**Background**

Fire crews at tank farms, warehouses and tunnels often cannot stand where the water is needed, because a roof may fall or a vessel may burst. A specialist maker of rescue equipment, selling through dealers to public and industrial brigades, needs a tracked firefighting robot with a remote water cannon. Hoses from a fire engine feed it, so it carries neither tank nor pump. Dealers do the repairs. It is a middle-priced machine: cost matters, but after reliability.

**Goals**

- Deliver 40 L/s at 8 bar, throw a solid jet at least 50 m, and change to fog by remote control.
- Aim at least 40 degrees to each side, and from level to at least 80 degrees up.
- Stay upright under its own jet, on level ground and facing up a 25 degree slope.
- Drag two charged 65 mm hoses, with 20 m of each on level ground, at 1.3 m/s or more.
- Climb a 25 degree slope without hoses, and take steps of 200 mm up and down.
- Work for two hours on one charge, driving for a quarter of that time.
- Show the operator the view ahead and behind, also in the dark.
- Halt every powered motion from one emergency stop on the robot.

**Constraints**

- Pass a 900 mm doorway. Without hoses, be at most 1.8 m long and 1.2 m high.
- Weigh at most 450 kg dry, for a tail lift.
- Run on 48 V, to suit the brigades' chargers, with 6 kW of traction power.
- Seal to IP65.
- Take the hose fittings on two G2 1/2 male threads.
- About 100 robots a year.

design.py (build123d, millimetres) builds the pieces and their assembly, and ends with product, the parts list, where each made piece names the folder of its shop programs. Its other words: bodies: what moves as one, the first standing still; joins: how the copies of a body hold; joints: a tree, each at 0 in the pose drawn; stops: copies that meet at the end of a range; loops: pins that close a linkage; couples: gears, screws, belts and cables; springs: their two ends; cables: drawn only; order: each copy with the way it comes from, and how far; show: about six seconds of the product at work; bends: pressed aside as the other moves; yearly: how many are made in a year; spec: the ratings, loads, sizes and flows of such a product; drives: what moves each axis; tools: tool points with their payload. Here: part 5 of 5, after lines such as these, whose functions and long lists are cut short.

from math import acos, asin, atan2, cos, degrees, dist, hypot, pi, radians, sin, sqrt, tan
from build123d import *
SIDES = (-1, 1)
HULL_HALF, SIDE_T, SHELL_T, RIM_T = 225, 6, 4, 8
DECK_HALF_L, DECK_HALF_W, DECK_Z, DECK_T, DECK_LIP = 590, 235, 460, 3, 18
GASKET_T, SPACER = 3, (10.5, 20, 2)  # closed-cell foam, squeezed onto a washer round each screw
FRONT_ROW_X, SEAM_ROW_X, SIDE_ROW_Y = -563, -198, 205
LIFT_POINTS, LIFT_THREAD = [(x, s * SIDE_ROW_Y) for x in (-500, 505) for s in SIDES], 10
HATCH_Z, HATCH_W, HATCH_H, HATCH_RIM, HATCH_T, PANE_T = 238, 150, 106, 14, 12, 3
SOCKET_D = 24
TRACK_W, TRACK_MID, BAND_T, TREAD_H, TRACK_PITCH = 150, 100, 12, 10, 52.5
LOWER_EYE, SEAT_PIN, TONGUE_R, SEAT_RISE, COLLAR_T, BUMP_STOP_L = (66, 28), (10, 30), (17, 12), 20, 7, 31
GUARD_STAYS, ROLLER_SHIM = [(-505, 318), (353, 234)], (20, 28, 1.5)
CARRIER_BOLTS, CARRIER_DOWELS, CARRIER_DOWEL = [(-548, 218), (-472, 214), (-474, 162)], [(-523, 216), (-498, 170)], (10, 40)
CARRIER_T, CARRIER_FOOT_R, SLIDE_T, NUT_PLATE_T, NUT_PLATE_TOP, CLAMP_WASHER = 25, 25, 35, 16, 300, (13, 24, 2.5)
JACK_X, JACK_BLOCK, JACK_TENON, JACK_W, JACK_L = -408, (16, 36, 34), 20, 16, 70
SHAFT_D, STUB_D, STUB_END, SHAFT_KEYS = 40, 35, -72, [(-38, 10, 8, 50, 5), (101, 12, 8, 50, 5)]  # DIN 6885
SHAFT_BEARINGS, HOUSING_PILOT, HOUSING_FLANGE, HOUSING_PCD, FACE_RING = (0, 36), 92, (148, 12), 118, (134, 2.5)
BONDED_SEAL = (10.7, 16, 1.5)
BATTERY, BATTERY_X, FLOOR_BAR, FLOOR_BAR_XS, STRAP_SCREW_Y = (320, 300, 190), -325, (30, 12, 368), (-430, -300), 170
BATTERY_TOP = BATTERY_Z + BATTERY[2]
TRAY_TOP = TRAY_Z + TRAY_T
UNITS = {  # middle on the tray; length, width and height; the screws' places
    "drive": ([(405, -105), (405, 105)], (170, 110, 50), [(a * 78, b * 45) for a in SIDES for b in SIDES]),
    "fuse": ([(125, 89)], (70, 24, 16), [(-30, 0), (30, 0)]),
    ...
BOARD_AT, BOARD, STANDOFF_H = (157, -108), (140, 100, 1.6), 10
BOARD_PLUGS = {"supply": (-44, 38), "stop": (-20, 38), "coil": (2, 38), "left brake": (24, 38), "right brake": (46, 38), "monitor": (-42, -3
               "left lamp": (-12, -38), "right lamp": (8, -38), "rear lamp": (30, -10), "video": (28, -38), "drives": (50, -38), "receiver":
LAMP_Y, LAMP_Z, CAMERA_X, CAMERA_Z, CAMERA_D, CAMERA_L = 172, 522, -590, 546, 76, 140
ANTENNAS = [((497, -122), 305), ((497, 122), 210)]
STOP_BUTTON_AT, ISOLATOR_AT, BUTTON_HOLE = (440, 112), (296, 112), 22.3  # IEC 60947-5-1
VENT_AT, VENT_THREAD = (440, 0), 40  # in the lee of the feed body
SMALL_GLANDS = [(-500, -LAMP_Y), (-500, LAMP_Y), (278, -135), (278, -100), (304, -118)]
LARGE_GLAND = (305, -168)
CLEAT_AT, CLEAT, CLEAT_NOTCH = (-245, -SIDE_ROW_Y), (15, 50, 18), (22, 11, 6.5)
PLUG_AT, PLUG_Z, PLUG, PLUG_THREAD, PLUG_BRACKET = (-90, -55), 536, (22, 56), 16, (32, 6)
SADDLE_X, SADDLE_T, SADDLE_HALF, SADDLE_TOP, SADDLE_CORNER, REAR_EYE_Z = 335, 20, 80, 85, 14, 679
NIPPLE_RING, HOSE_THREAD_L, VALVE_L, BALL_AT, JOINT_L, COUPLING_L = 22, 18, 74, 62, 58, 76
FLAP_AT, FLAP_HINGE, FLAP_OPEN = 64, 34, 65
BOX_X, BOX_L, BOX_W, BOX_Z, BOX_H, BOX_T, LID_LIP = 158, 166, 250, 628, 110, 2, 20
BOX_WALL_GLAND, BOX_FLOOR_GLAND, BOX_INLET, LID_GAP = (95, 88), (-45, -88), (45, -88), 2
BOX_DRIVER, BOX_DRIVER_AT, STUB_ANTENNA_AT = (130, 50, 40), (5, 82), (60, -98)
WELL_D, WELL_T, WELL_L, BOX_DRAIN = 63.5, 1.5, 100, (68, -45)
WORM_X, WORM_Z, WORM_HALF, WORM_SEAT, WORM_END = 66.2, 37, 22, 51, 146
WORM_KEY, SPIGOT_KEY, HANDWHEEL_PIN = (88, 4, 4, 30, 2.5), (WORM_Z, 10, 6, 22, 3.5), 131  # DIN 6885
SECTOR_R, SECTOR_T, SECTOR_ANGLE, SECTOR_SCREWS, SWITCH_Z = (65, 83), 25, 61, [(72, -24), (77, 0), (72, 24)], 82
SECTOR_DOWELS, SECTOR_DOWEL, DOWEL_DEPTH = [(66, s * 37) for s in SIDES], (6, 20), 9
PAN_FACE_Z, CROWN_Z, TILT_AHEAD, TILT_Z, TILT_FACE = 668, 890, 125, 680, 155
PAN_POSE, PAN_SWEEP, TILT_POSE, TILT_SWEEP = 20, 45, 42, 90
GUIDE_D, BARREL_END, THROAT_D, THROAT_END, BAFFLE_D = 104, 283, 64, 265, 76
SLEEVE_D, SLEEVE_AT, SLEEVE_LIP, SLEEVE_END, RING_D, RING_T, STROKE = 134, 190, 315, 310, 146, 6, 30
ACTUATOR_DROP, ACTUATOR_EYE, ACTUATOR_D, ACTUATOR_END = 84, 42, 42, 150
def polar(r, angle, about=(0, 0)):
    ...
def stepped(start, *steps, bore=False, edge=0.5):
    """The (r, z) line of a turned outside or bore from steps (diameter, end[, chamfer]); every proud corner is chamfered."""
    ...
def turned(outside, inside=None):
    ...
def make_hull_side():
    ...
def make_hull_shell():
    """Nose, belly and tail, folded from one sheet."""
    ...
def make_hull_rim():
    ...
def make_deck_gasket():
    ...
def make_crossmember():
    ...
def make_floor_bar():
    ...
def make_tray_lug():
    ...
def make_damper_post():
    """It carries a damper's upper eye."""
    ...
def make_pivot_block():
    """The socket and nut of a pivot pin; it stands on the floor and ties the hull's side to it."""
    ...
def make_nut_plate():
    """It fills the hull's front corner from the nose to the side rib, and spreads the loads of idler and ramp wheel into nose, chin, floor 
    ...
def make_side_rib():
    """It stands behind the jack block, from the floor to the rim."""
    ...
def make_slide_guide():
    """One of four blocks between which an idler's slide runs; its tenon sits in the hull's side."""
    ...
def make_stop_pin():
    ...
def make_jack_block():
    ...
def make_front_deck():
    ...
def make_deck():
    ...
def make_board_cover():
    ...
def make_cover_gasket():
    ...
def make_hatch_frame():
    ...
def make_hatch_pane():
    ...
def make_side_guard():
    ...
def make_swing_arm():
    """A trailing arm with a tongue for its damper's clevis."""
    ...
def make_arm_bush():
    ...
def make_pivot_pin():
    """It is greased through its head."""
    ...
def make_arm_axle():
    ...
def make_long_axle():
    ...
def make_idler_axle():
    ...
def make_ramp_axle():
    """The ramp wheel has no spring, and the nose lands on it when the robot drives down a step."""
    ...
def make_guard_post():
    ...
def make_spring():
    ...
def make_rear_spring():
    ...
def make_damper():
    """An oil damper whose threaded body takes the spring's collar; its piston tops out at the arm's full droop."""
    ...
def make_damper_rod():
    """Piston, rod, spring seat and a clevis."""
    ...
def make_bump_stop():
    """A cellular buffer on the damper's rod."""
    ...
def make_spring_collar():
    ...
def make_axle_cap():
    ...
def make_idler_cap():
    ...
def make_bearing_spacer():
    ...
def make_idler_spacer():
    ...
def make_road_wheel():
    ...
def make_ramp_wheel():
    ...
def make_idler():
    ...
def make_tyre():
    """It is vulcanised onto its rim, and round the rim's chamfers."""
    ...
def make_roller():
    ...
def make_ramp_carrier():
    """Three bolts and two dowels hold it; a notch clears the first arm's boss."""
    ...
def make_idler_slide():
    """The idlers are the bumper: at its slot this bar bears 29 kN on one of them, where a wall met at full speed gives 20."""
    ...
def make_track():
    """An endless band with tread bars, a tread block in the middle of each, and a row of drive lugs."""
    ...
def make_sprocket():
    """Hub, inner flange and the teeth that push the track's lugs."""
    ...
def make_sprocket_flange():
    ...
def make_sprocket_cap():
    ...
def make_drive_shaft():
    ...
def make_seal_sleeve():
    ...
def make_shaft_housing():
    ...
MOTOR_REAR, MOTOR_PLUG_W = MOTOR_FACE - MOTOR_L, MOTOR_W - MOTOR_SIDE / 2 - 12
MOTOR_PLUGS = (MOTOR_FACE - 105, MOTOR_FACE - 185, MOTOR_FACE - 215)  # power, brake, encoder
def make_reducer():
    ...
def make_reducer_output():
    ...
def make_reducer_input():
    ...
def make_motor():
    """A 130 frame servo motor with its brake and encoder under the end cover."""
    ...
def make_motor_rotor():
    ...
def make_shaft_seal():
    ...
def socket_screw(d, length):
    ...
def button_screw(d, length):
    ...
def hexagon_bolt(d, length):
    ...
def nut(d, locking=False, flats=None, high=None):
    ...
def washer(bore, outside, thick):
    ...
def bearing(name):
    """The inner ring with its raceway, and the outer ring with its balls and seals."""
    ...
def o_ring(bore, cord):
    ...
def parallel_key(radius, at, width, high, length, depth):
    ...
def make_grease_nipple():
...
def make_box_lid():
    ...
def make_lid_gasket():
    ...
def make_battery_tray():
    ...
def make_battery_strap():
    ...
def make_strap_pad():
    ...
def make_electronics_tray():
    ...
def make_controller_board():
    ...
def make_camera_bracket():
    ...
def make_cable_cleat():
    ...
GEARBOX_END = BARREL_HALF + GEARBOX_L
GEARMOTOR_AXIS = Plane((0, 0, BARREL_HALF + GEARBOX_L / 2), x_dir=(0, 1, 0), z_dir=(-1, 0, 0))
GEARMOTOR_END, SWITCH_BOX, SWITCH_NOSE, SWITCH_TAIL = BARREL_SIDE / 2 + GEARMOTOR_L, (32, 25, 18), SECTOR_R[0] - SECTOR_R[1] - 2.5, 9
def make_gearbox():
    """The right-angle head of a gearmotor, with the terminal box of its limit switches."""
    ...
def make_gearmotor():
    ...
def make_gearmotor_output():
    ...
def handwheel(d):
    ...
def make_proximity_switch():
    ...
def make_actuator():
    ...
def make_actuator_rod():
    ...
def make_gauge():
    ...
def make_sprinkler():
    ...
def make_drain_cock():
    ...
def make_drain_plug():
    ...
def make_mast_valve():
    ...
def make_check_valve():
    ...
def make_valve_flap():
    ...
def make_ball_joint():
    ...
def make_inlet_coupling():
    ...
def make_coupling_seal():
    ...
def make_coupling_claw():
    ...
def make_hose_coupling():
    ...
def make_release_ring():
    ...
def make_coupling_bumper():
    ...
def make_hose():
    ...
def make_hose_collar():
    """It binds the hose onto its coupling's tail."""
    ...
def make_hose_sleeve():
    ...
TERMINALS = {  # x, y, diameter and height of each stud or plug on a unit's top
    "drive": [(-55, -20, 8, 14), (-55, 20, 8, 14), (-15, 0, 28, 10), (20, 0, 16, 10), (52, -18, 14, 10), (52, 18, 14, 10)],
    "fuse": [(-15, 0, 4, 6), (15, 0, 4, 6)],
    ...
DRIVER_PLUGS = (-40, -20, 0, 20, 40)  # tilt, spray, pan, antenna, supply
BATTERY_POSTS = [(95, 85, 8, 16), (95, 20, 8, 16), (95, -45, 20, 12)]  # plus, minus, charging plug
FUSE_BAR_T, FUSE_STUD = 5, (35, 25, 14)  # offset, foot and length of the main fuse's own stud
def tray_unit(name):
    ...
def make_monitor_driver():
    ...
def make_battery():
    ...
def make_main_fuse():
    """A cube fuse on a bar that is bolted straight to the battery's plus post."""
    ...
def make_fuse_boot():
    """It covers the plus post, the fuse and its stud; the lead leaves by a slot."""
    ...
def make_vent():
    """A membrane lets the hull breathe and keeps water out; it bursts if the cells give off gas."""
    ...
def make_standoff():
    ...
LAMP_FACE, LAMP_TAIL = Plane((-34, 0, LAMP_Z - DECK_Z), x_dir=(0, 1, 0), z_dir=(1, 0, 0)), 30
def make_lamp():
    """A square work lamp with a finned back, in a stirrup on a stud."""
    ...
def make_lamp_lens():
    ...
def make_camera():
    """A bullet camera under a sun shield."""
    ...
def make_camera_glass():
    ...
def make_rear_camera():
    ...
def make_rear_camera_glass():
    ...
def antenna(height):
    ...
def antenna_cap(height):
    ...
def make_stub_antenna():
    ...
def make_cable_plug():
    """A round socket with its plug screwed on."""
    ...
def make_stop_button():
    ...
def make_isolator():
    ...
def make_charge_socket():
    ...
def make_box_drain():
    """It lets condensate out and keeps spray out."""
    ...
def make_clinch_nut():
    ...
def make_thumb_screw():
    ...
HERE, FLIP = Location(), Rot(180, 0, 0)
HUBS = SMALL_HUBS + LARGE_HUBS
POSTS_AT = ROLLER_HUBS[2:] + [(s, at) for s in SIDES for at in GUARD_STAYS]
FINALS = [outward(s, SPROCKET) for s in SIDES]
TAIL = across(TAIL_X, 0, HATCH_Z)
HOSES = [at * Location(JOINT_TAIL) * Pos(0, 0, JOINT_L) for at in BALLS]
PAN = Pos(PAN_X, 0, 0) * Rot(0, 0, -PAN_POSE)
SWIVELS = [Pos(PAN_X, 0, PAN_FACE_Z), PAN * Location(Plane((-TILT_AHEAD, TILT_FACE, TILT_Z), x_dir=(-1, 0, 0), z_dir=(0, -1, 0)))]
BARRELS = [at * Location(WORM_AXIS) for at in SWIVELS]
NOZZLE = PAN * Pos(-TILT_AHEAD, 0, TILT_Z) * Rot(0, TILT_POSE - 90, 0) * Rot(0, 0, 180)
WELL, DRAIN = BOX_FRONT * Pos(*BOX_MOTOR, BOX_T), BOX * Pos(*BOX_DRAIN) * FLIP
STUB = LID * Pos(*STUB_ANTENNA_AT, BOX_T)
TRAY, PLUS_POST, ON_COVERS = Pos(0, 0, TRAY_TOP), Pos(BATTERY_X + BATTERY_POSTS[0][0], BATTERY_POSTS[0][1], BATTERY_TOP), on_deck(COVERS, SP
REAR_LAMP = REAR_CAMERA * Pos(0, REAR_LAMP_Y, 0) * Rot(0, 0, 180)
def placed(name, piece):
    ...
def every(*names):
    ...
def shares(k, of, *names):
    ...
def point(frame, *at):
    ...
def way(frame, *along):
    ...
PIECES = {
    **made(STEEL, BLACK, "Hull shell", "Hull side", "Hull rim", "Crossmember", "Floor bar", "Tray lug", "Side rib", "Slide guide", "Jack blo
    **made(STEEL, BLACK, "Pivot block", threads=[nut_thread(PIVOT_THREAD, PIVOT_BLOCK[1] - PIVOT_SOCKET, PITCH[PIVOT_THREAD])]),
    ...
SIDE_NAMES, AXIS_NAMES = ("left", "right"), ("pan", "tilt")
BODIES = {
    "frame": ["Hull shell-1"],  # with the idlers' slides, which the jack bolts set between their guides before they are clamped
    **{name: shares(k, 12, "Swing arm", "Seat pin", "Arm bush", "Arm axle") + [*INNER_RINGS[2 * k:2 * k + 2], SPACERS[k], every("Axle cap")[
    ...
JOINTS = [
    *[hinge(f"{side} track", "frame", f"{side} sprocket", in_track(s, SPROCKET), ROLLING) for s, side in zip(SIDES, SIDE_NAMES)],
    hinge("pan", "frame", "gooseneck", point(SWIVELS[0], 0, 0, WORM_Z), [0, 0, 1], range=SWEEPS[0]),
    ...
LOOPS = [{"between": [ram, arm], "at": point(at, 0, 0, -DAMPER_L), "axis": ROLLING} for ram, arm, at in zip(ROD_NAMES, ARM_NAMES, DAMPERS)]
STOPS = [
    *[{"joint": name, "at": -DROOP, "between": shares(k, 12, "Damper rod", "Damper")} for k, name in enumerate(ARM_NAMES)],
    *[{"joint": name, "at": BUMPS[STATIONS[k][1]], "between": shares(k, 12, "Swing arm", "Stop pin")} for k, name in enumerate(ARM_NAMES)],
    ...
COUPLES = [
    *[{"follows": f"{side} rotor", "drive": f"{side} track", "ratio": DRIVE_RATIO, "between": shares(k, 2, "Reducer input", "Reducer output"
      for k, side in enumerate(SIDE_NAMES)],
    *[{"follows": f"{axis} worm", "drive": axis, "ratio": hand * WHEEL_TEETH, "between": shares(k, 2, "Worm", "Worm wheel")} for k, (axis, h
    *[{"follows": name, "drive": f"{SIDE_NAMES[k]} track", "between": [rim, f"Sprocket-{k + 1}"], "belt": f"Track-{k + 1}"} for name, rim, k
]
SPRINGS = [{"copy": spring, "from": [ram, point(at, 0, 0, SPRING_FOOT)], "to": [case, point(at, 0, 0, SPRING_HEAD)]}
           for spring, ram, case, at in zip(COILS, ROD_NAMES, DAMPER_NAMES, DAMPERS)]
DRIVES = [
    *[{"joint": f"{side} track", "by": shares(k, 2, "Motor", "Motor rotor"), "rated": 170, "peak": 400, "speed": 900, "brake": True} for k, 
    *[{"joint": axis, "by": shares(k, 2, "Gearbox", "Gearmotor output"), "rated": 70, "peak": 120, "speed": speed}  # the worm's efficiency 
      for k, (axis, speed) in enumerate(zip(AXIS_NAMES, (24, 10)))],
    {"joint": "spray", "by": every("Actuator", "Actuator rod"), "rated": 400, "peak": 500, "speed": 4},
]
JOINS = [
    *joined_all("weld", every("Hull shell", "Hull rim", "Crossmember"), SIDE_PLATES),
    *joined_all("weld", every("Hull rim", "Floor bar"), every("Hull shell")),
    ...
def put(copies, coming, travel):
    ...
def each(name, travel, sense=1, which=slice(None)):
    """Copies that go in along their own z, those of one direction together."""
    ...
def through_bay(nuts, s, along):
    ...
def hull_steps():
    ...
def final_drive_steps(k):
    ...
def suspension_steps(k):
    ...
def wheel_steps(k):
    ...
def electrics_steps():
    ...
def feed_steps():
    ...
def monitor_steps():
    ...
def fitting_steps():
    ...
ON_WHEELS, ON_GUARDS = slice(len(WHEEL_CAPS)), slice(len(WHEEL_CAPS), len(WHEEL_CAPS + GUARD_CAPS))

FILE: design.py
ORDER = [
    *hull_steps(), *suspension_steps(0), *suspension_steps(1), *each("Guard post", 200),
    *[through_bay([nut for nut, (side, _) in zip(every("Post nut"), POSTS_AT) if side == s], s, 70) for s in SIDES], *final_drive_steps(0), *final_drive_steps(1),
    *[step for k in range(len(HUBS)) for step in wheel_steps(k)], *each("Axle cap", 20, which=ON_WHEELS), *each("Axle screw", 30, which=ON_WHEELS),
    *each("Idler cap", 20), *each("Idler screw", 30),
    # Endless: with the idler slacked off, it is hung over sprocket and wheels and its lugs are lifted over the idler's rim last; then it is tensioned
    *[{"put": [track], "in_place": "wound"} for track in every("Track")],
    *each("Roller shim", 20), *[put(guard, [0, s, 0], 30) for s, guard in zip(SIDES, every("Side guard"))],
    *each("Axle cap", 20, which=ON_GUARDS), *each("Axle screw", 30, which=ON_GUARDS),
    *electrics_steps(), *feed_steps(), *monitor_steps(), *fitting_steps(),
]


# ================================================================ cables
def laid(d, points, body="frame", frame=HERE):
    """Straight runs through the points, with corners of a good three diameters."""
    points = [Vector(p) for p in points]
    runs = [(b - a).normalized() for a, b in zip(points, points[1:])]
    stations = [(points[0], runs[0])]
    for corner, into, out in zip(points[1:], runs, runs[1:]):
        back = 3.2 * d * tan(radians(into.get_angle(out) / 2))
        stations += [(corner - into * back, into), (corner + out * back, out)]
    return [[body, point(frame, *at), way(frame, *along)] for at, along in stations + [(points[-1], runs[-1])]]


def cable(d, *points, finish="black rubber"):
    return {"d": d, "finish": finish, "through": laid(d, points)}


def harness(d, *stretches):
    """A cable that hangs free between its laid stretches."""
    return {"d": d, "finish": "black rubber", "through": [station for stretch in stretches for station in laid(d, *stretch)]}


def terminal(unit, k, copy=0):
    (x, y), (dx, dy, _, rise) = UNITS[unit][0][copy], TERMINALS[unit][k]
    return Vector(x + dx, y + dy, TRAY_TOP + UNITS[unit][1][2] + rise)


def lug(stud, dx, dy=0):
    """Where a ring lug leaves the side of an M8 stud."""
    return stud + Vector(dx, dy).normalized() * 4 - Vector(0, 0, 5)


def plug(name):
    return Vector(BOARD_AT[0] + BOARD_PLUGS[name][0], BOARD_AT[1] + BOARD_PLUGS[name][1], TRAY_TOP + STANDOFF_H + BOARD[2])


def at_height(at, z):
    x, y = tuple(at)[:2]
    return Vector(x, y, z)


def bridge(start, z, *between_and_end):
    """Up from one terminal, along at a height, and up or down to another."""
    return [start, *(at_height(p, z) for p in (start, *between_and_end)), between_and_end[-1]]


def driver_plug(k):
    return Vector(BOX_X + BOX_DRIVER_AT[0] + DRIVER_PLUGS[k], BOX_DRIVER_AT[1], BOX_Z + BOX_T + BOX_DRIVER[2] + 6)


def motor_cables(k):
    s, drive = SIDES[k], lambda n: terminal("drive", n, k)
    power, brake, encoder = (Vector(point(FINALS[k], x, 0, MOTOR_PLUG_W)) for x in MOTOR_PLUGS)
    down = lambda to, y: [(to.X, s * y, to.Z), to]
    return [
        cable(13, *bridge(drive(2), 428, Vector(power.X, 8 * s, 300))[:-1], *down(power, 8), finish="orange rubber"),
        cable(6, *bridge(drive(3), 408, Vector(drive(3).X, 22 * s, 290)), (encoder.X, 22 * s, 290), *down(encoder, 22)),
        cable(5, *bridge(plug(f"{SIDE_NAMES[k]} brake"), 356 + 26 * k, Vector(brake.X, 8 * s, 300))[:-1], *down(brake, 8))]


def switch_cables(k):
    body, reach, box_y = ("frame", "gooseneck")[k], SECTOR_R[1] + SWITCH_TAIL, GEARBOX_END - SWITCH_BOX[2]
    near, far = ([(*polar(r, s * PAN_SWEEP), SWITCH_Z) for r in (reach, reach + 12)] for s in SIDES)
    return [harness(3, ([*near, (near[1][0], -box_y, SWITCH_Z)], body, SWIVELS[k])),
            harness(3, ([*far, (100, 50, SWITCH_Z), (100, -box_y - 9, SWITCH_Z), (WORM_X + SWITCH_BOX[0] / 2, -box_y - 9, SWITCH_Z)], body, SWIVELS[k]))]


POSTS_TOP = [Vector(BATTERY_X + x, y, BATTERY_TOP + rise) for x, y, _, rise in BATTERY_POSTS]
FUSED_POST = Vector(point(PLUS_POST, 0, FUSE_STUD[0], sum(FUSE_STUD[1:])))
ISOLATOR_STUDS = [Vector(ISOLATOR_AT[0], ISOLATOR_AT[1] + 40 * s, DECK_Z - DECK_T - 16) for s in SIDES]
ANTENNA_PLUGS = [Vector(*at, DECK_Z - 16) for at, _ in ANTENNAS]
LANE, ON_DECK, LIVE = CLEAT_AT[1] + CLEAT_NOTCH[0], DECK_Z + 3.2, "red rubber"
FLOOR_GLAND, INLET_GLAND = ((BOX_X + x, y) for x, y in (BOX_FLOOR_GLAND, BOX_INLET))
WALL_GLAND_Z, TILT_PLUG = BOX_Z + BOX_WALL_GLAND[1], (-TILT_AHEAD - WORM_X + SWITCH_BOX[0] / 2, TILT_FACE - WORM_Z - 40, TILT_Z + GEARBOX_END - 9)

# Rails
#   48 V, 150 A: battery, 200 A fuse on its plus post, isolator, contactor, both servo drives; 25 mm2 in silicone, red and black.
#     Each drive is set to take 75 A at most from this rail, so it gives its 200 A peak to the motor up to a third of full speed.
#   48 V, 15 A fuse on the isolator's side of the contactor: the converter, and the relay and resistor that precharge the drives.
#   48 V, 30 A: charging socket to the battery, whose own board guards it; two 4 mm2 cores in one sheath.
#   24 V, 20 A: converter to controller board, with five fuses: 10 A for the monitor; 3 A for the logic of board and drives, 0.7 A; 5 A for the stop loop,
#     with brakes 2 x 0.8 A and three coils, 0.4 A; 3 A for the lamps, 3 x 0.7 A; 2 A for the video, 0.7 A.
#   5 V, 1 A: the board's regulator, for its logic, the CAN transceiver and the receiver.  12 V, 0.5 A: the video transmitter, for both cameras.
# Loads and their cables
#   Track motors: 80 A servo drives, three 10 mm2 cores in an orange sleeve; Hall sensors and encoder by their own screened cable to the same drive; CAN from the board to both.
#     The drives' logic runs on 24 V from the CAN cable, so only their capacitors hang on the precharge: 22 ohm fills them in 0.5 s.
#     The contactor closes once both drives report 90% of the battery's voltage; its auxiliary contact shows the board if it has welded.
#   Brakes, contactor and precharge relay: four low-side MOSFETs on the board. The stop button opens their common 24 V feed, the drives' safe torque off
#     and the monitor's relay, so every axis stops.
#   Pan and tilt gearmotors with their encoders, and the spray actuator: the monitor driver's three 10 A bridges, fed with 24 V through that relay, and with CAN.
#   Inclinometer: 24 V and CAN, on from the right drive. The board keeps the barrel at least as high above the deck as the nose points uphill or the deck leans sideways,
#     so that on any slope up to 25 degrees the weight holds the robot down with 1.3 times the jet's tipping moment. The fire engine's pump governs the 8 bar.
#   Four proximity switches: to each gearmotor's terminal box, and on in its cable to the driver's limit inputs.
#   Lamps: one MOSFET on the board. Receiver: serial input of the board. Cameras: the video transmitter's two ports. No fan: the tray and hull shed the heat.
# Before the main deck is lifted, its leads are undone from outside it: at the battery, and through the two covers.
# The ring lugs and plugs at the cables' ends, the ties along them and the in-line plugs under the front deck are not drawn
CABLES = [
    cable(9, lug(FUSED_POST, 1), (-20, 120, 382), (90, 20, 438), (ISOLATOR_AT[0], 20, ISOLATOR_STUDS[0].Z), ISOLATOR_STUDS[0], finish=LIVE),
    cable(9, ISOLATOR_STUDS[1], (ISOLATOR_AT[0], 198, ISOLATOR_STUDS[1].Z), (109, 198, 386), lug(terminal("contactor", 0), 0, 1), finish=LIVE),
    cable(9, lug(terminal("contactor", 1), 1), (200, 135, 386), (250, 85, 384), lug(terminal("drive", 0, 1), -1), finish=LIVE),
    cable(9, lug(terminal("drive", 0, 1), -1, -1), (318, 53, 384), (318, -93, 384), lug(terminal("drive", 0), -1, 1), finish=LIVE),
    cable(9, lug(POSTS_TOP[1], 1), (190, 20, 359), (290, -20, 366), (350, -30, 372), (350, -62, 384), lug(terminal("drive", 1), 0, 1)),
    cable(9, lug(POSTS_TOP[1], 1, 1), (-72, 178, 359), (200, 178, 359), (290, 178, 375), lug(terminal("drive", 1, 1), -60, 53)),
    cable(4, *bridge(terminal("contactor", 0), 414, terminal("fuse", 0)), finish=LIVE),
    cable(3, terminal("fuse", 1) + Vector(2, 0, -3), *bridge(terminal("fuse", 1) + Vector(16, 0, -3), 376, terminal("relay", 0)), finish=LIVE),
    cable(3, *bridge(terminal("relay", 1), 376, terminal("resistor", 0)), finish=LIVE),
    cable(4, *bridge(plug("precharge"), 422, terminal("relay", 2))),
    cable(3, *bridge(terminal("resistor", 1), 366, (300, 66))[:-1], at_height((322, 74), 404), *bridge(terminal("drive", 0, 1), 404, terminal("drive", 0, 1))[2:], finish=LIVE),
    cable(4, *bridge(terminal("fuse", 1), 402, terminal("converter", 0) - Vector(3, 0)), finish=LIVE),
    cable(4, *bridge(terminal("drive", 1, 1), 404, (300, 165), terminal("converter", 0) + Vector(3, 0))),
    cable(7, *bridge(terminal("converter", 1), 396, (255, 10), plug("supply"))),
    cable(5, *bridge(plug("stop"), 374, (272, 25))[:-1], (300, 40, 395), (STOP_BUTTON_AT[0], 40, 395), (*STOP_BUTTON_AT, 395), (*STOP_BUTTON_AT, DECK_Z - 48)),
    cable(5, *bridge(plug("coil"), 403, (140, -45), (125, 60), terminal("contactor", 2))),
    *motor_cables(0), *motor_cables(1),
    cable(5, *bridge(plug("drives"), 404, (250, -150), (330, -150), terminal("drive", 4))),
    cable(5, *bridge(terminal("drive", 5), 404, terminal("drive", 4, 1))),
    cable(5, *bridge(terminal("drive", 5, 1), 404, (478, 90), terminal("inclinometer", 0))),
    cable(4, *bridge(plug("receiver"), 389, (215, -49), (100, -49), terminal("receiver", 0))),
    cable(4, *bridge(terminal("receiver", 1), 410, (200, 0), (300, 0), (330, 30), (497, 30), ANTENNA_PLUGS[1])),
    cable(4, *bridge(plug("video"), 374, (200, -175), (240, -175), terminal("video", 0))),
    cable(4, *bridge(terminal("video", 3), 420, (305, -80), (360, -150), (470, -150), ANTENNA_PLUGS[0])),
    *[cable(6, *bridge(plug(f"{side} lamp"), 398, *[(x, y) for x, y in via], Vector(*at, LAMP_Z)), (FRONT_ROW_X + LAMP_TAIL, at[1], LAMP_Z))
      for side, at, via in zip(SIDE_NAMES, SMALL_GLANDS, ([(120, -180)], [(120, -100), (20, -60), (-110, 140)]))],
    cable(6, terminal("video", 1), at_height(terminal("video", 1), 385), (*SMALL_GLANDS[2], 430), (*SMALL_GLANDS[2], 506), (262, -175, 506), (220, LANE, ON_DECK), (170, LANE, ON_DECK),
          (50, LANE, 510), (-40, LANE, 555), (-110, LANE, 555), (-175, LANE, 520), (-222, LANE, ON_DECK), (-390, LANE, ON_DECK), (-450, -60, ON_DECK), (-470, 0, CAMERA_Z), (CAMERA_X + CAMERA_L / 2 + 10, 0, CAMERA_Z)),
    cable(6, terminal("video", 2), at_height(terminal("video", 2), 390), (*SMALL_GLANDS[3], 430), (*SMALL_GLANDS[3], REAR_EYE_Z), (285, 0, REAR_EYE_Z), (SADDLE_X - 6, 0, REAR_EYE_Z)),
    cable(6, plug("rear lamp"), at_height(plug("rear lamp"), 430), (*SMALL_GLANDS[4], 430), (*SMALL_GLANDS[4], 540),
          *[point(REAR_LAMP, x, 0, z) for x, z in ((55, 0), (55, LAMP_Z - DECK_Z), (LAMP_TAIL, LAMP_Z - DECK_Z))]),
    cable(10, *bridge(plug("monitor"), 412, (150, -165), Vector(*LARGE_GLAND, 535)), (*INLET_GLAND, 550), (*INLET_GLAND, 672), (INLET_GLAND[0], -30, 672), (INLET_GLAND[0], 20, 715),
          at_height(driver_plug(4), 715), driver_plug(4)),
    cable(6, point(BARRELS[0] * Location(GEARMOTOR_AXIS), 0, 0, GEARMOTOR_END), point(WELL, 0, 0, WELL_L + 46), (223, -45, 705), (BOX_X + BOX_DRIVER_AT[0], -20, 705),
          at_height(driver_plug(2), 705), driver_plug(2)),
    cable(3, *bridge(Vector(point(STUB, 0, 0, -10)), 720, (218, -60), (183, -30), driver_plug(3))),
    harness(6, ([driver_plug(0), at_height(driver_plug(0), WALL_GLAND_Z), (98, BOX_WALL_GLAND[0], WALL_GLAND_Z), (30, BOX_WALL_GLAND[0], WALL_GLAND_Z), (25, 110, 770)],),
            ([(24, 46, 822), (-14, 54, 822), (-70, 72, 810), (-120, *TILT_PLUG[1:]), TILT_PLUG], "gooseneck", PAN)),
    cable(6, *bridge(driver_plug(1), 700, (143, 40))[:-1], (113, 0, 660), (*FLOOR_GLAND, 660), (*FLOOR_GLAND, 545), (40, -56, 545), (5, -62, 545), (-45, PLUG_AT[1], 485),
          (*PLUG_AT, 485), (*PLUG_AT, PLUG_Z - PLUG_THREAD)),
    harness(6, ([(*PLUG_AT, PLUG_Z + PLUG[1]), (*PLUG_AT, 614), (-132, PLUG_AT[1], 614), (-140, PLUG_AT[1], 560), (-160, -60, 535)],),
            ([(ACTUATOR_DROP + 40, 45, 80), (ACTUATOR_DROP, 45, 80), (ACTUATOR_DROP, ACTUATOR_D / 2, 80)], "barrel", NOZZLE)),
    *switch_cables(0), *switch_cables(1),
    cable(10, point(TAIL, 0, 0, -24), (470, 0, HATCH_Z), (440, 0, 175), (0, 0, 175), (-110, -10, 175), (-110, -10, 395), at_height(POSTS_TOP[2], 395), POSTS_TOP[2]),
]


if __name__ == "__main__":
    wheel_rings, idler_rings, shaft_rings, swivel_rings, worm_rings = (bearing(size) for size in ("6204", "6206", "6208", "61916", "6202"))
    assembly = Compound(children=[
        *placed("Hull shell", make_hull_shell()),  # Hull shell
        *placed("Hull side", make_hull_side()),  # Hull side
        *placed("Hull rim", make_hull_rim()),  # Hull rim
        *placed("Crossmember", make_crossmember()),  # Crossmember
        *placed("Floor bar", make_floor_bar()),  # Floor bar
        *placed("Tray lug", make_tray_lug()),  # Tray lug
        *placed("Damper post", make_damper_post()),  # Damper post
        *placed("Stop pin", make_stop_pin()),  # Stop pin
        *placed("Slide guide", make_slide_guide()),  # Slide guide
        *placed("Side rib", make_side_rib()),  # Side rib
        *placed("Jack block", make_jack_block()),  # Jack block
        *placed("Pivot block", make_pivot_block()),  # Pivot block
        *placed("Nut plate", make_nut_plate()),  # Nut plate
        *placed("Shaft housing", make_shaft_housing()),  # Shaft housing
        *placed("Drive shaft", make_drive_shaft()),  # Drive shaft
        *placed("Seal sleeve", make_seal_sleeve()),  # Seal sleeve
        *placed("Shaft seal", make_shaft_seal()),  # Shaft seal
        *placed("Shaft bearing inner", shaft_rings[0]),  # Shaft bearing inner
        *placed("Shaft bearing outer", shaft_rings[1]),  # Shaft bearing outer
        *placed("Housing O-ring", o_ring(*FACE_RING)),  # Housing O-ring
        *placed("Bonded washer", washer(*BONDED_SEAL)),  # Bonded washer
        *placed("Housing screw", socket_screw(10, 35)),  # Housing screw
        *placed("Stub key", parallel_key(STUB_D / 2, *SHAFT_KEYS[0])),  # Stub key
        *placed("Sprocket key", parallel_key(SHAFT_D / 2, *SHAFT_KEYS[1])),  # Sprocket key
        *placed("Sprocket", make_sprocket()),  # Sprocket
        *placed("Sprocket flange", make_sprocket_flange()),  # Sprocket flange
        *placed("Flange screw", socket_screw(8, 20)),  # Flange screw
        *placed("Sprocket cap", make_sprocket_cap()),  # Sprocket cap
        *placed("Sprocket cap screw", socket_screw(6, 20)),  # Sprocket cap screw
        *placed("Reducer", make_reducer()),  # Reducer
        *placed("Reducer output", make_reducer_output()),  # Reducer output
        *placed("Reducer input", make_reducer_input()),  # Reducer input
        *placed("Motor", make_motor()),  # Motor
        *placed("Motor rotor", make_motor_rotor()),  # Motor rotor
        *placed("Motor screw", socket_screw(8, 25)),  # Motor screw
        *placed("Swing arm", make_swing_arm()),  # Swing arm
        *placed("Seat pin", turned(stepped(0, SEAT_PIN, edge=1))),  # Seat pin
        *placed("Arm bush", make_arm_bush()),  # Arm bush
        *placed("Pivot pin", make_pivot_pin()),  # Pivot pin
        *placed("Spring", make_spring()),  # Spring
        *placed("Rear spring", make_rear_spring()),  # Rear spring
        *placed("Bump stop", make_bump_stop()),  # Bump stop
        *placed("Damper", make_damper()),  # Damper
        *placed("Damper rod", make_damper_rod()),  # Damper rod
        *placed("Spring collar", make_spring_collar()),  # Spring collar
        *placed("Grease nipple", make_grease_nipple()),  # Grease nipple
        *placed("Arm axle", make_arm_axle()),  # Arm axle
        *placed("Long axle", make_long_axle()),  # Long axle
        *placed("Road wheel", make_road_wheel()),  # Road wheel
        *placed("Ramp axle", make_ramp_axle()),  # Ramp axle
        *placed("Ramp wheel", make_ramp_wheel()),  # Ramp wheel
        *placed("Idler", make_idler()),  # Idler
        *placed("Idler axle", make_idler_axle()),  # Idler axle
        *placed("Idler bearing inner", idler_rings[0]),  # Idler bearing inner
        *placed("Idler bearing outer", idler_rings[1]),  # Idler bearing outer
        *placed("Idler spacer", make_idler_spacer()),  # Idler spacer
        *placed("Idler cap", make_idler_cap()),  # Idler cap
        *placed("Idler screw", socket_screw(8, 18)),  # Idler screw
        *placed("Tyre", make_tyre()),  # Tyre
        *placed("Wheel bearing inner", wheel_rings[0]),  # Wheel bearing inner
        *placed("Wheel bearing outer", wheel_rings[1]),  # Wheel bearing outer
        *placed("Bearing spacer", make_bearing_spacer()),  # Bearing spacer
        *placed("Roller", make_roller()),  # Roller
        *placed("Roller shim", washer(*ROLLER_SHIM)),  # Roller shim
        *placed("Axle cap", make_axle_cap()),  # Axle cap
        *placed("Axle screw", socket_screw(8, 18)),  # Axle screw
        *placed("Damper screw", button_screw(8, 16)),  # Damper screw
        *placed("Guard post", make_guard_post()),  # Guard post
        *placed("Post nut", nut(12, locking=True)),  # Post nut
        *placed("Side guard", make_side_guard()),  # Side guard
        *placed("Ramp carrier", make_ramp_carrier()),  # Ramp carrier
        *placed("Carrier dowel", turned(stepped(0, CARRIER_DOWEL, edge=1))),  # Carrier dowel
        *placed("Idler slide", make_idler_slide()),  # Idler slide
        *placed("Clamp washer", washer(*CLAMP_WASHER)),  # Clamp washer
        *placed("Clamp bolt", hexagon_bolt(12, 50)),  # Clamp bolt
        *placed("Slide bolt", hexagon_bolt(12, 60)),  # Slide bolt
        *placed("Jack bolt", hexagon_bolt(12, JACK_L)),  # Jack bolt
        *placed("Jack nut", nut(12)),  # Jack nut
        *placed("Track", make_track()),  # Track
        *placed("Battery tray", make_battery_tray()),  # Battery tray
        *placed("Battery", make_battery()),  # Battery
        *placed("Battery strap", make_battery_strap()),  # Battery strap
        *placed("Strap pad", make_strap_pad()),  # Strap pad
        *placed("Main fuse", make_main_fuse()),  # Main fuse
        *placed("Fuse boot", make_fuse_boot()),  # Fuse boot
        *placed("Fuse nut", nut(8, locking=True)),  # Fuse nut
        *placed("Strap screw", socket_screw(8, 14)),  # Strap screw
        *placed("Electronics tray", make_electronics_tray()),  # Electronics tray
        *placed("Tray screw", socket_screw(6, 12)),  # Tray screw
        *placed("Servo drive", tray_unit("drive")),  # Servo drive
        *placed("Branch fuse", tray_unit("fuse")),  # Branch fuse
        *placed("Contactor", tray_unit("contactor")),  # Contactor
        *placed("Precharge resistor", tray_unit("resistor")),  # Precharge resistor
        *placed("Precharge relay", tray_unit("relay")),  # Precharge relay
        *placed("Converter", tray_unit("converter")),  # Converter
        *placed("Radio receiver", tray_unit("receiver")),  # Radio receiver
        *placed("Video transmitter", tray_unit("video")),  # Video transmitter
        *placed("Inclinometer", tray_unit("inclinometer")),  # Inclinometer
        *placed("Unit screw", socket_screw(4, 8)),  # Unit screw
        *placed("Standoff", make_standoff()),  # Standoff
        *placed("Controller board", make_controller_board()),  # Controller board
        *placed("Board screw", socket_screw(3, 6)),  # Board screw
        *placed("Charge socket", make_charge_socket()),  # Charge socket
        *placed("Socket nut", nut(SOCKET_D, flats=30, high=4)),  # Socket nut
        *placed("Hatch frame", make_hatch_frame()),  # Hatch frame
        *placed("Hatch screw", button_screw(4, 16)),  # Hatch screw
        *placed("Hatch pane", make_hatch_pane()),  # Hatch pane
        *placed("Thumb screw", make_thumb_screw()),  # Thumb screw
        *placed("Deck gasket", make_deck_gasket()),  # Deck gasket
        *placed("Deck", make_deck()),  # Deck
        *placed("Front deck", make_front_deck()),  # Front deck
        *placed("Spacer washer", washer(*SPACER)),  # Spacer washer
        *placed("Cover gasket", make_cover_gasket()),  # Cover gasket
        *placed("Board cover", make_board_cover()),  # Board cover
        *placed("Deck screw", button_screw(8, 16)),  # Deck screw
        *placed("Corner screw", button_screw(LIFT_THREAD, 16)),  # Corner screw
        *placed("Weld nut", nut(8, flats=14, high=6.5)),  # Weld nut
        *placed("Small gland", gland(12, 6)),  # Small gland
        *placed("Small gland nut", nut(12, flats=15, high=4)),  # Small gland nut
        *placed("Large gland", gland(20, 10)),  # Large gland
        *placed("Large gland nut", nut(20, flats=24, high=4)),  # Large gland nut
        *placed("Stop button", make_stop_button()),  # Stop button
        *placed("Isolator", make_isolator()),  # Isolator
        *placed("Button nut", nut(22, flats=27, high=5)),  # Button nut
        *placed("Vent", make_vent()),  # Vent
        *placed("Vent nut", nut(VENT_THREAD, flats=46, high=6)),  # Vent nut
        *placed("Video antenna", antenna(ANTENNAS[0][1])),  # Video antenna
        *placed("Video antenna cap", antenna_cap(ANTENNAS[0][1])),  # Video antenna cap
        *placed("Radio antenna", antenna(ANTENNAS[1][1])),  # Radio antenna
        *placed("Radio antenna cap", antenna_cap(ANTENNAS[1][1])),  # Radio antenna cap
        *placed("Antenna nut", nut(16, flats=19, high=4)),  # Antenna nut
        *placed("Lamp", make_lamp()),  # Lamp
        *placed("Lamp lens", make_lamp_lens()),  # Lamp lens
        *placed("Lamp nut", nut(8, locking=True)),  # Lamp nut
        *placed("Camera nut", nut(6, locking=True)),  # Camera nut
        *placed("Camera bracket", make_camera_bracket()),  # Camera bracket
        *placed("Camera", make_camera()),  # Camera
        *placed("Camera glass", make_camera_glass()),  # Camera glass
        *placed("Camera screw", button_screw(6, 16)),  # Camera screw
        *placed("Cable cleat", make_cable_cleat()),  # Cable cleat
        *placed("Cleat screw", socket_screw(8, 35)),  # Cleat screw
        *placed("Feed body", make_feed_body()),  # Feed body
        *placed("Base elbow", make_base_elbow()),  # Base elbow
        *placed("Inlet nipple", make_inlet_nipple()),  # Inlet nipple
        *placed("Saddle", make_saddle()),  # Saddle
        *placed("Front box seat", make_front_box_seat()),  # Front box seat
        *placed("Box seat", make_box_seat()),  # Box seat
        *placed("Elbow cradle", make_elbow_cradle()),  # Elbow cradle
        *placed("Elbow keel", make_elbow_keel()),  # Elbow keel
        *placed("Plug bracket", make_plug_bracket()),  # Plug bracket
        *placed("Cable plug", make_cable_plug()),  # Cable plug
        *placed("Plug nut", nut(PLUG_THREAD, flats=19, high=4)),  # Plug nut
        *placed("Branch cradle", make_branch_cradle()),  # Branch cradle
        *placed("Foot plate", make_foot_plate()),  # Foot plate
        *placed("Foot bar", make_foot_bar()),  # Foot bar
        *placed("Rail", make_rail()),  # Rail
        *placed("Foot screw", socket_screw(8, 25)),  # Foot screw
        *placed("Sprinkler", make_sprinkler()),  # Sprinkler
        *placed("Drain cock", make_drain_cock()),  # Drain cock
        *placed("Check valve", make_check_valve()),  # Check valve
        *placed("Valve flap", make_valve_flap()),  # Valve flap
        *placed("Ball joint", make_ball_joint()),  # Ball joint
        *placed("Inlet coupling", make_inlet_coupling()),  # Inlet coupling
        *placed("Coupling seal", make_coupling_seal()),  # Coupling seal
        *placed("Coupling claw", make_coupling_claw()),  # Coupling claw
        *placed("Release ring", make_release_ring()),  # Release ring
        *placed("Hose coupling", make_hose_coupling()),  # Hose coupling
        *placed("Coupling bumper", make_coupling_bumper()),  # Coupling bumper
        *placed("Hose", make_hose()),  # Hose
        *placed("Hose collar", make_hose_collar()),  # Hose collar
        *placed("Hose sleeve", make_hose_sleeve()),  # Hose sleeve

        *placed("Rear camera", make_rear_camera()),  # Rear camera
        *placed("Rear camera glass", make_rear_camera_glass()),  # Rear camera glass
        *placed("Swivel housing", make_swivel_housing()),  # Swivel housing
        *placed("Spigot", make_spigot()),  # Spigot
        *placed("Wear sleeve", make_wear_sleeve()),  # Wear sleeve
        *placed("Worm wheel", make_worm_wheel()),  # Worm wheel
        *placed("Wheel key", parallel_key(SPIGOT_D / 2, *SPIGOT_KEY)),  # Wheel key
        *placed("Lock ring", make_lock_ring()),  # Lock ring
        *placed("Swivel bearing inner", swivel_rings[0]),  # Swivel bearing inner
        *placed("Swivel bearing outer", swivel_rings[1]),  # Swivel bearing outer
        *placed("Nose O-ring", o_ring(71, 3)),  # Nose O-ring
        *placed("Lip O-ring", o_ring(85, 3)),  # Lip O-ring
        *placed("Limit bolt", socket_screw(5, 8)),  # Limit bolt
        *placed("Swivel screw", socket_screw(6, 25)),  # Swivel screw
        *placed("Worm", make_worm()),  # Worm
        *placed("Worm key", parallel_key(6, *WORM_KEY)),  # Worm key
        *placed("Worm bearing inner", worm_rings[0]),  # Worm bearing inner
        *placed("Worm bearing outer", worm_rings[1]),  # Worm bearing outer
        *placed("Worm cap", make_worm_cap()),  # Worm cap
        *placed("Worm cap screw", socket_screw(5, 16)),  # Worm cap screw
        *placed("Gearbox", make_gearbox()),  # Gearbox
        *placed("Gearmotor", make_gearmotor()),  # Gearmotor
        *placed("Gearmotor output", make_gearmotor_output()),  # Gearmotor output
        *placed("Gearbox screw", socket_screw(5, 55)),  # Gearbox screw
        *placed("Pan handwheel", handwheel(110)),  # Pan handwheel
        *placed("Tilt handwheel", handwheel(80)),  # Tilt handwheel
        *placed("Handwheel pin", turned(stepped(0, (4, 26), edge=0.4))),  # Handwheel pin
        *placed("Switch sector", make_switch_sector()),  # Switch sector
        *placed("Sector screw", socket_screw(4, 30)),  # Sector screw
        *placed("Proximity switch", make_proximity_switch()),  # Proximity switch
        *placed("Sector dowel", turned(stepped(0, SECTOR_DOWEL, edge=0.6))),  # Sector dowel
        *placed("Riser bend", make_riser_bend()),  # Riser bend
        *placed("Return bend", make_return_bend()),  # Return bend
        *placed("Drain plug", make_drain_plug()),  # Drain plug
        *placed("Rating plate", make_rating_plate()),  # Rating plate
        *placed("Grip ear", make_grip_ear()),  # Grip ear
        *placed("Grip", make_grip()),  # Grip
        *placed("Gauge", make_gauge()),  # Gauge
        *placed("Mast valve", make_mast_valve()),  # Mast valve
        *placed("Sprinkler mast", make_sprinkler_mast()),  # Sprinkler mast
        *placed("Outlet bend", make_outlet_bend()),  # Outlet bend
        *placed("Nozzle base", make_nozzle_base()),  # Nozzle base
        *placed("Nozzle barrel", make_nozzle_barrel()),  # Nozzle barrel
        *placed("Guide band", make_guide_band()),  # Guide band
        *placed("Vane ring", make_vane_ring()),  # Vane ring
        *placed("Baffle", make_baffle()),  # Baffle
        *placed("Base O-ring", o_ring(85, 3)),  # Base O-ring
        *placed("Sleeve O-ring", o_ring(98, 3)),  # Sleeve O-ring
        *placed("Spray sleeve", make_spray_sleeve()),  # Spray sleeve
        *placed("Sleeve yoke", make_sleeve_yoke()),  # Sleeve yoke
        *placed("Guard ring", make_guard_ring()),  # Guard ring
        *placed("Sleeve screw", button_screw(5, 16)),  # Sleeve screw
        *placed("Actuator lug", make_actuator_lug()),  # Actuator lug
        *placed("Actuator", make_actuator()),  # Actuator
        *placed("Actuator rod", make_actuator_rod()),  # Actuator rod
        *placed("Actuator screw", socket_screw(8, 20)),  # Actuator screw
        *placed("Actuator nut", nut(8, locking=True)),  # Actuator nut
        *placed("Control box", make_control_box()),  # Control box
        *placed("Box front", make_box_front()),  # Box front
        *placed("Box back", make_box_back()),  # Box back
        *placed("Motor well", make_motor_well()),  # Motor well
        *placed("Well end", make_well_end()),  # Well end
        *placed("Box lid", make_box_lid()),  # Box lid
        *placed("Lid gasket", make_lid_gasket()),  # Lid gasket
        *placed("Box screw", socket_screw(6, 12)),  # Box screw
        *placed("Lid screw", button_screw(4, 8)),  # Lid screw
        *placed("Clinch nut", make_clinch_nut()),  # Clinch nut
        *placed("Box drain", make_box_drain()),  # Box drain
        *placed("Monitor driver", make_monitor_driver()),  # Monitor driver
        *placed("Stub antenna", make_stub_antenna()),  # Stub antenna
        *placed("Stub antenna nut", nut(8, flats=11, high=3)),  # Stub antenna nut
    ])

product = {
    "name": "Tracked firefighting robot",
    "yearly": 100,
    "pieces": PIECES,
    "bodies": BODIES,
    "joins": JOINS,
    "joints": JOINTS,
    "loops": LOOPS,
    "stops": STOPS,
    "bends": [shares(k, 12, "Bump stop", "Damper") for k in range(12)],
    "couples": COUPLES,
    "springs": SPRINGS,
    "cables": CABLES,
    "drives": DRIVES,
    "tools": [{"on": "Guard ring-1", "at": point(NOZZLE, 0, 0, SLEEVE_END + RING_T), "payload_kg": 2}],  # the water that stands in the barrel
    "order": ORDER,
    "spec": {
        "grams": 350000,
        "size": [None, 2 * (HULL_HALF + TRACK_MID) + TRACK_W, None],
        "volts": 48, "watts": 6000, "ip": 65,
        "mates": [["Inlet nipple-1", "G2 1/2"], ["Inlet nipple-2", "G2 1/2"]],
        "loads": [{"on": "Nozzle barrel-1", "newtons": 1600, "way": way(NOZZLE, 0, 0, -1), "at": point(NOZZLE, 0, 0, BARREL_END)},  # recoil at 40 L/s
                  *[{"in": copy, "bar": 8} for copy in every("Feed body", "Base elbow", "Riser bend", "Return bend", "Outlet bend", "Nozzle base")]],
        "flows": [{"of": "water", "bar": 8, "in": point(at, 0, 0, COUPLING_L), "out": point(NOZZLE, 44, 0, SLEEVE_END), "open": {f"{side} flap": FLAP_OPEN}, "bore": 20}
                  for side, at in zip(SIDE_NAMES, HOSES)],
    },
    "show": [{"move": {"left track": 360, "right track": 360}, "seconds": 1.5}, {"move": {"pan": 55, "tilt": -25}, "seconds": 1.5},
             {"move": {"pan": -20, "tilt": 30}, "seconds": 1.5}, {"move": {"spray": -STROKE}, "seconds": 0.7}, {"move": {"pan": 0, "tilt": 0, "spray": 0}, "seconds": 1}],
}
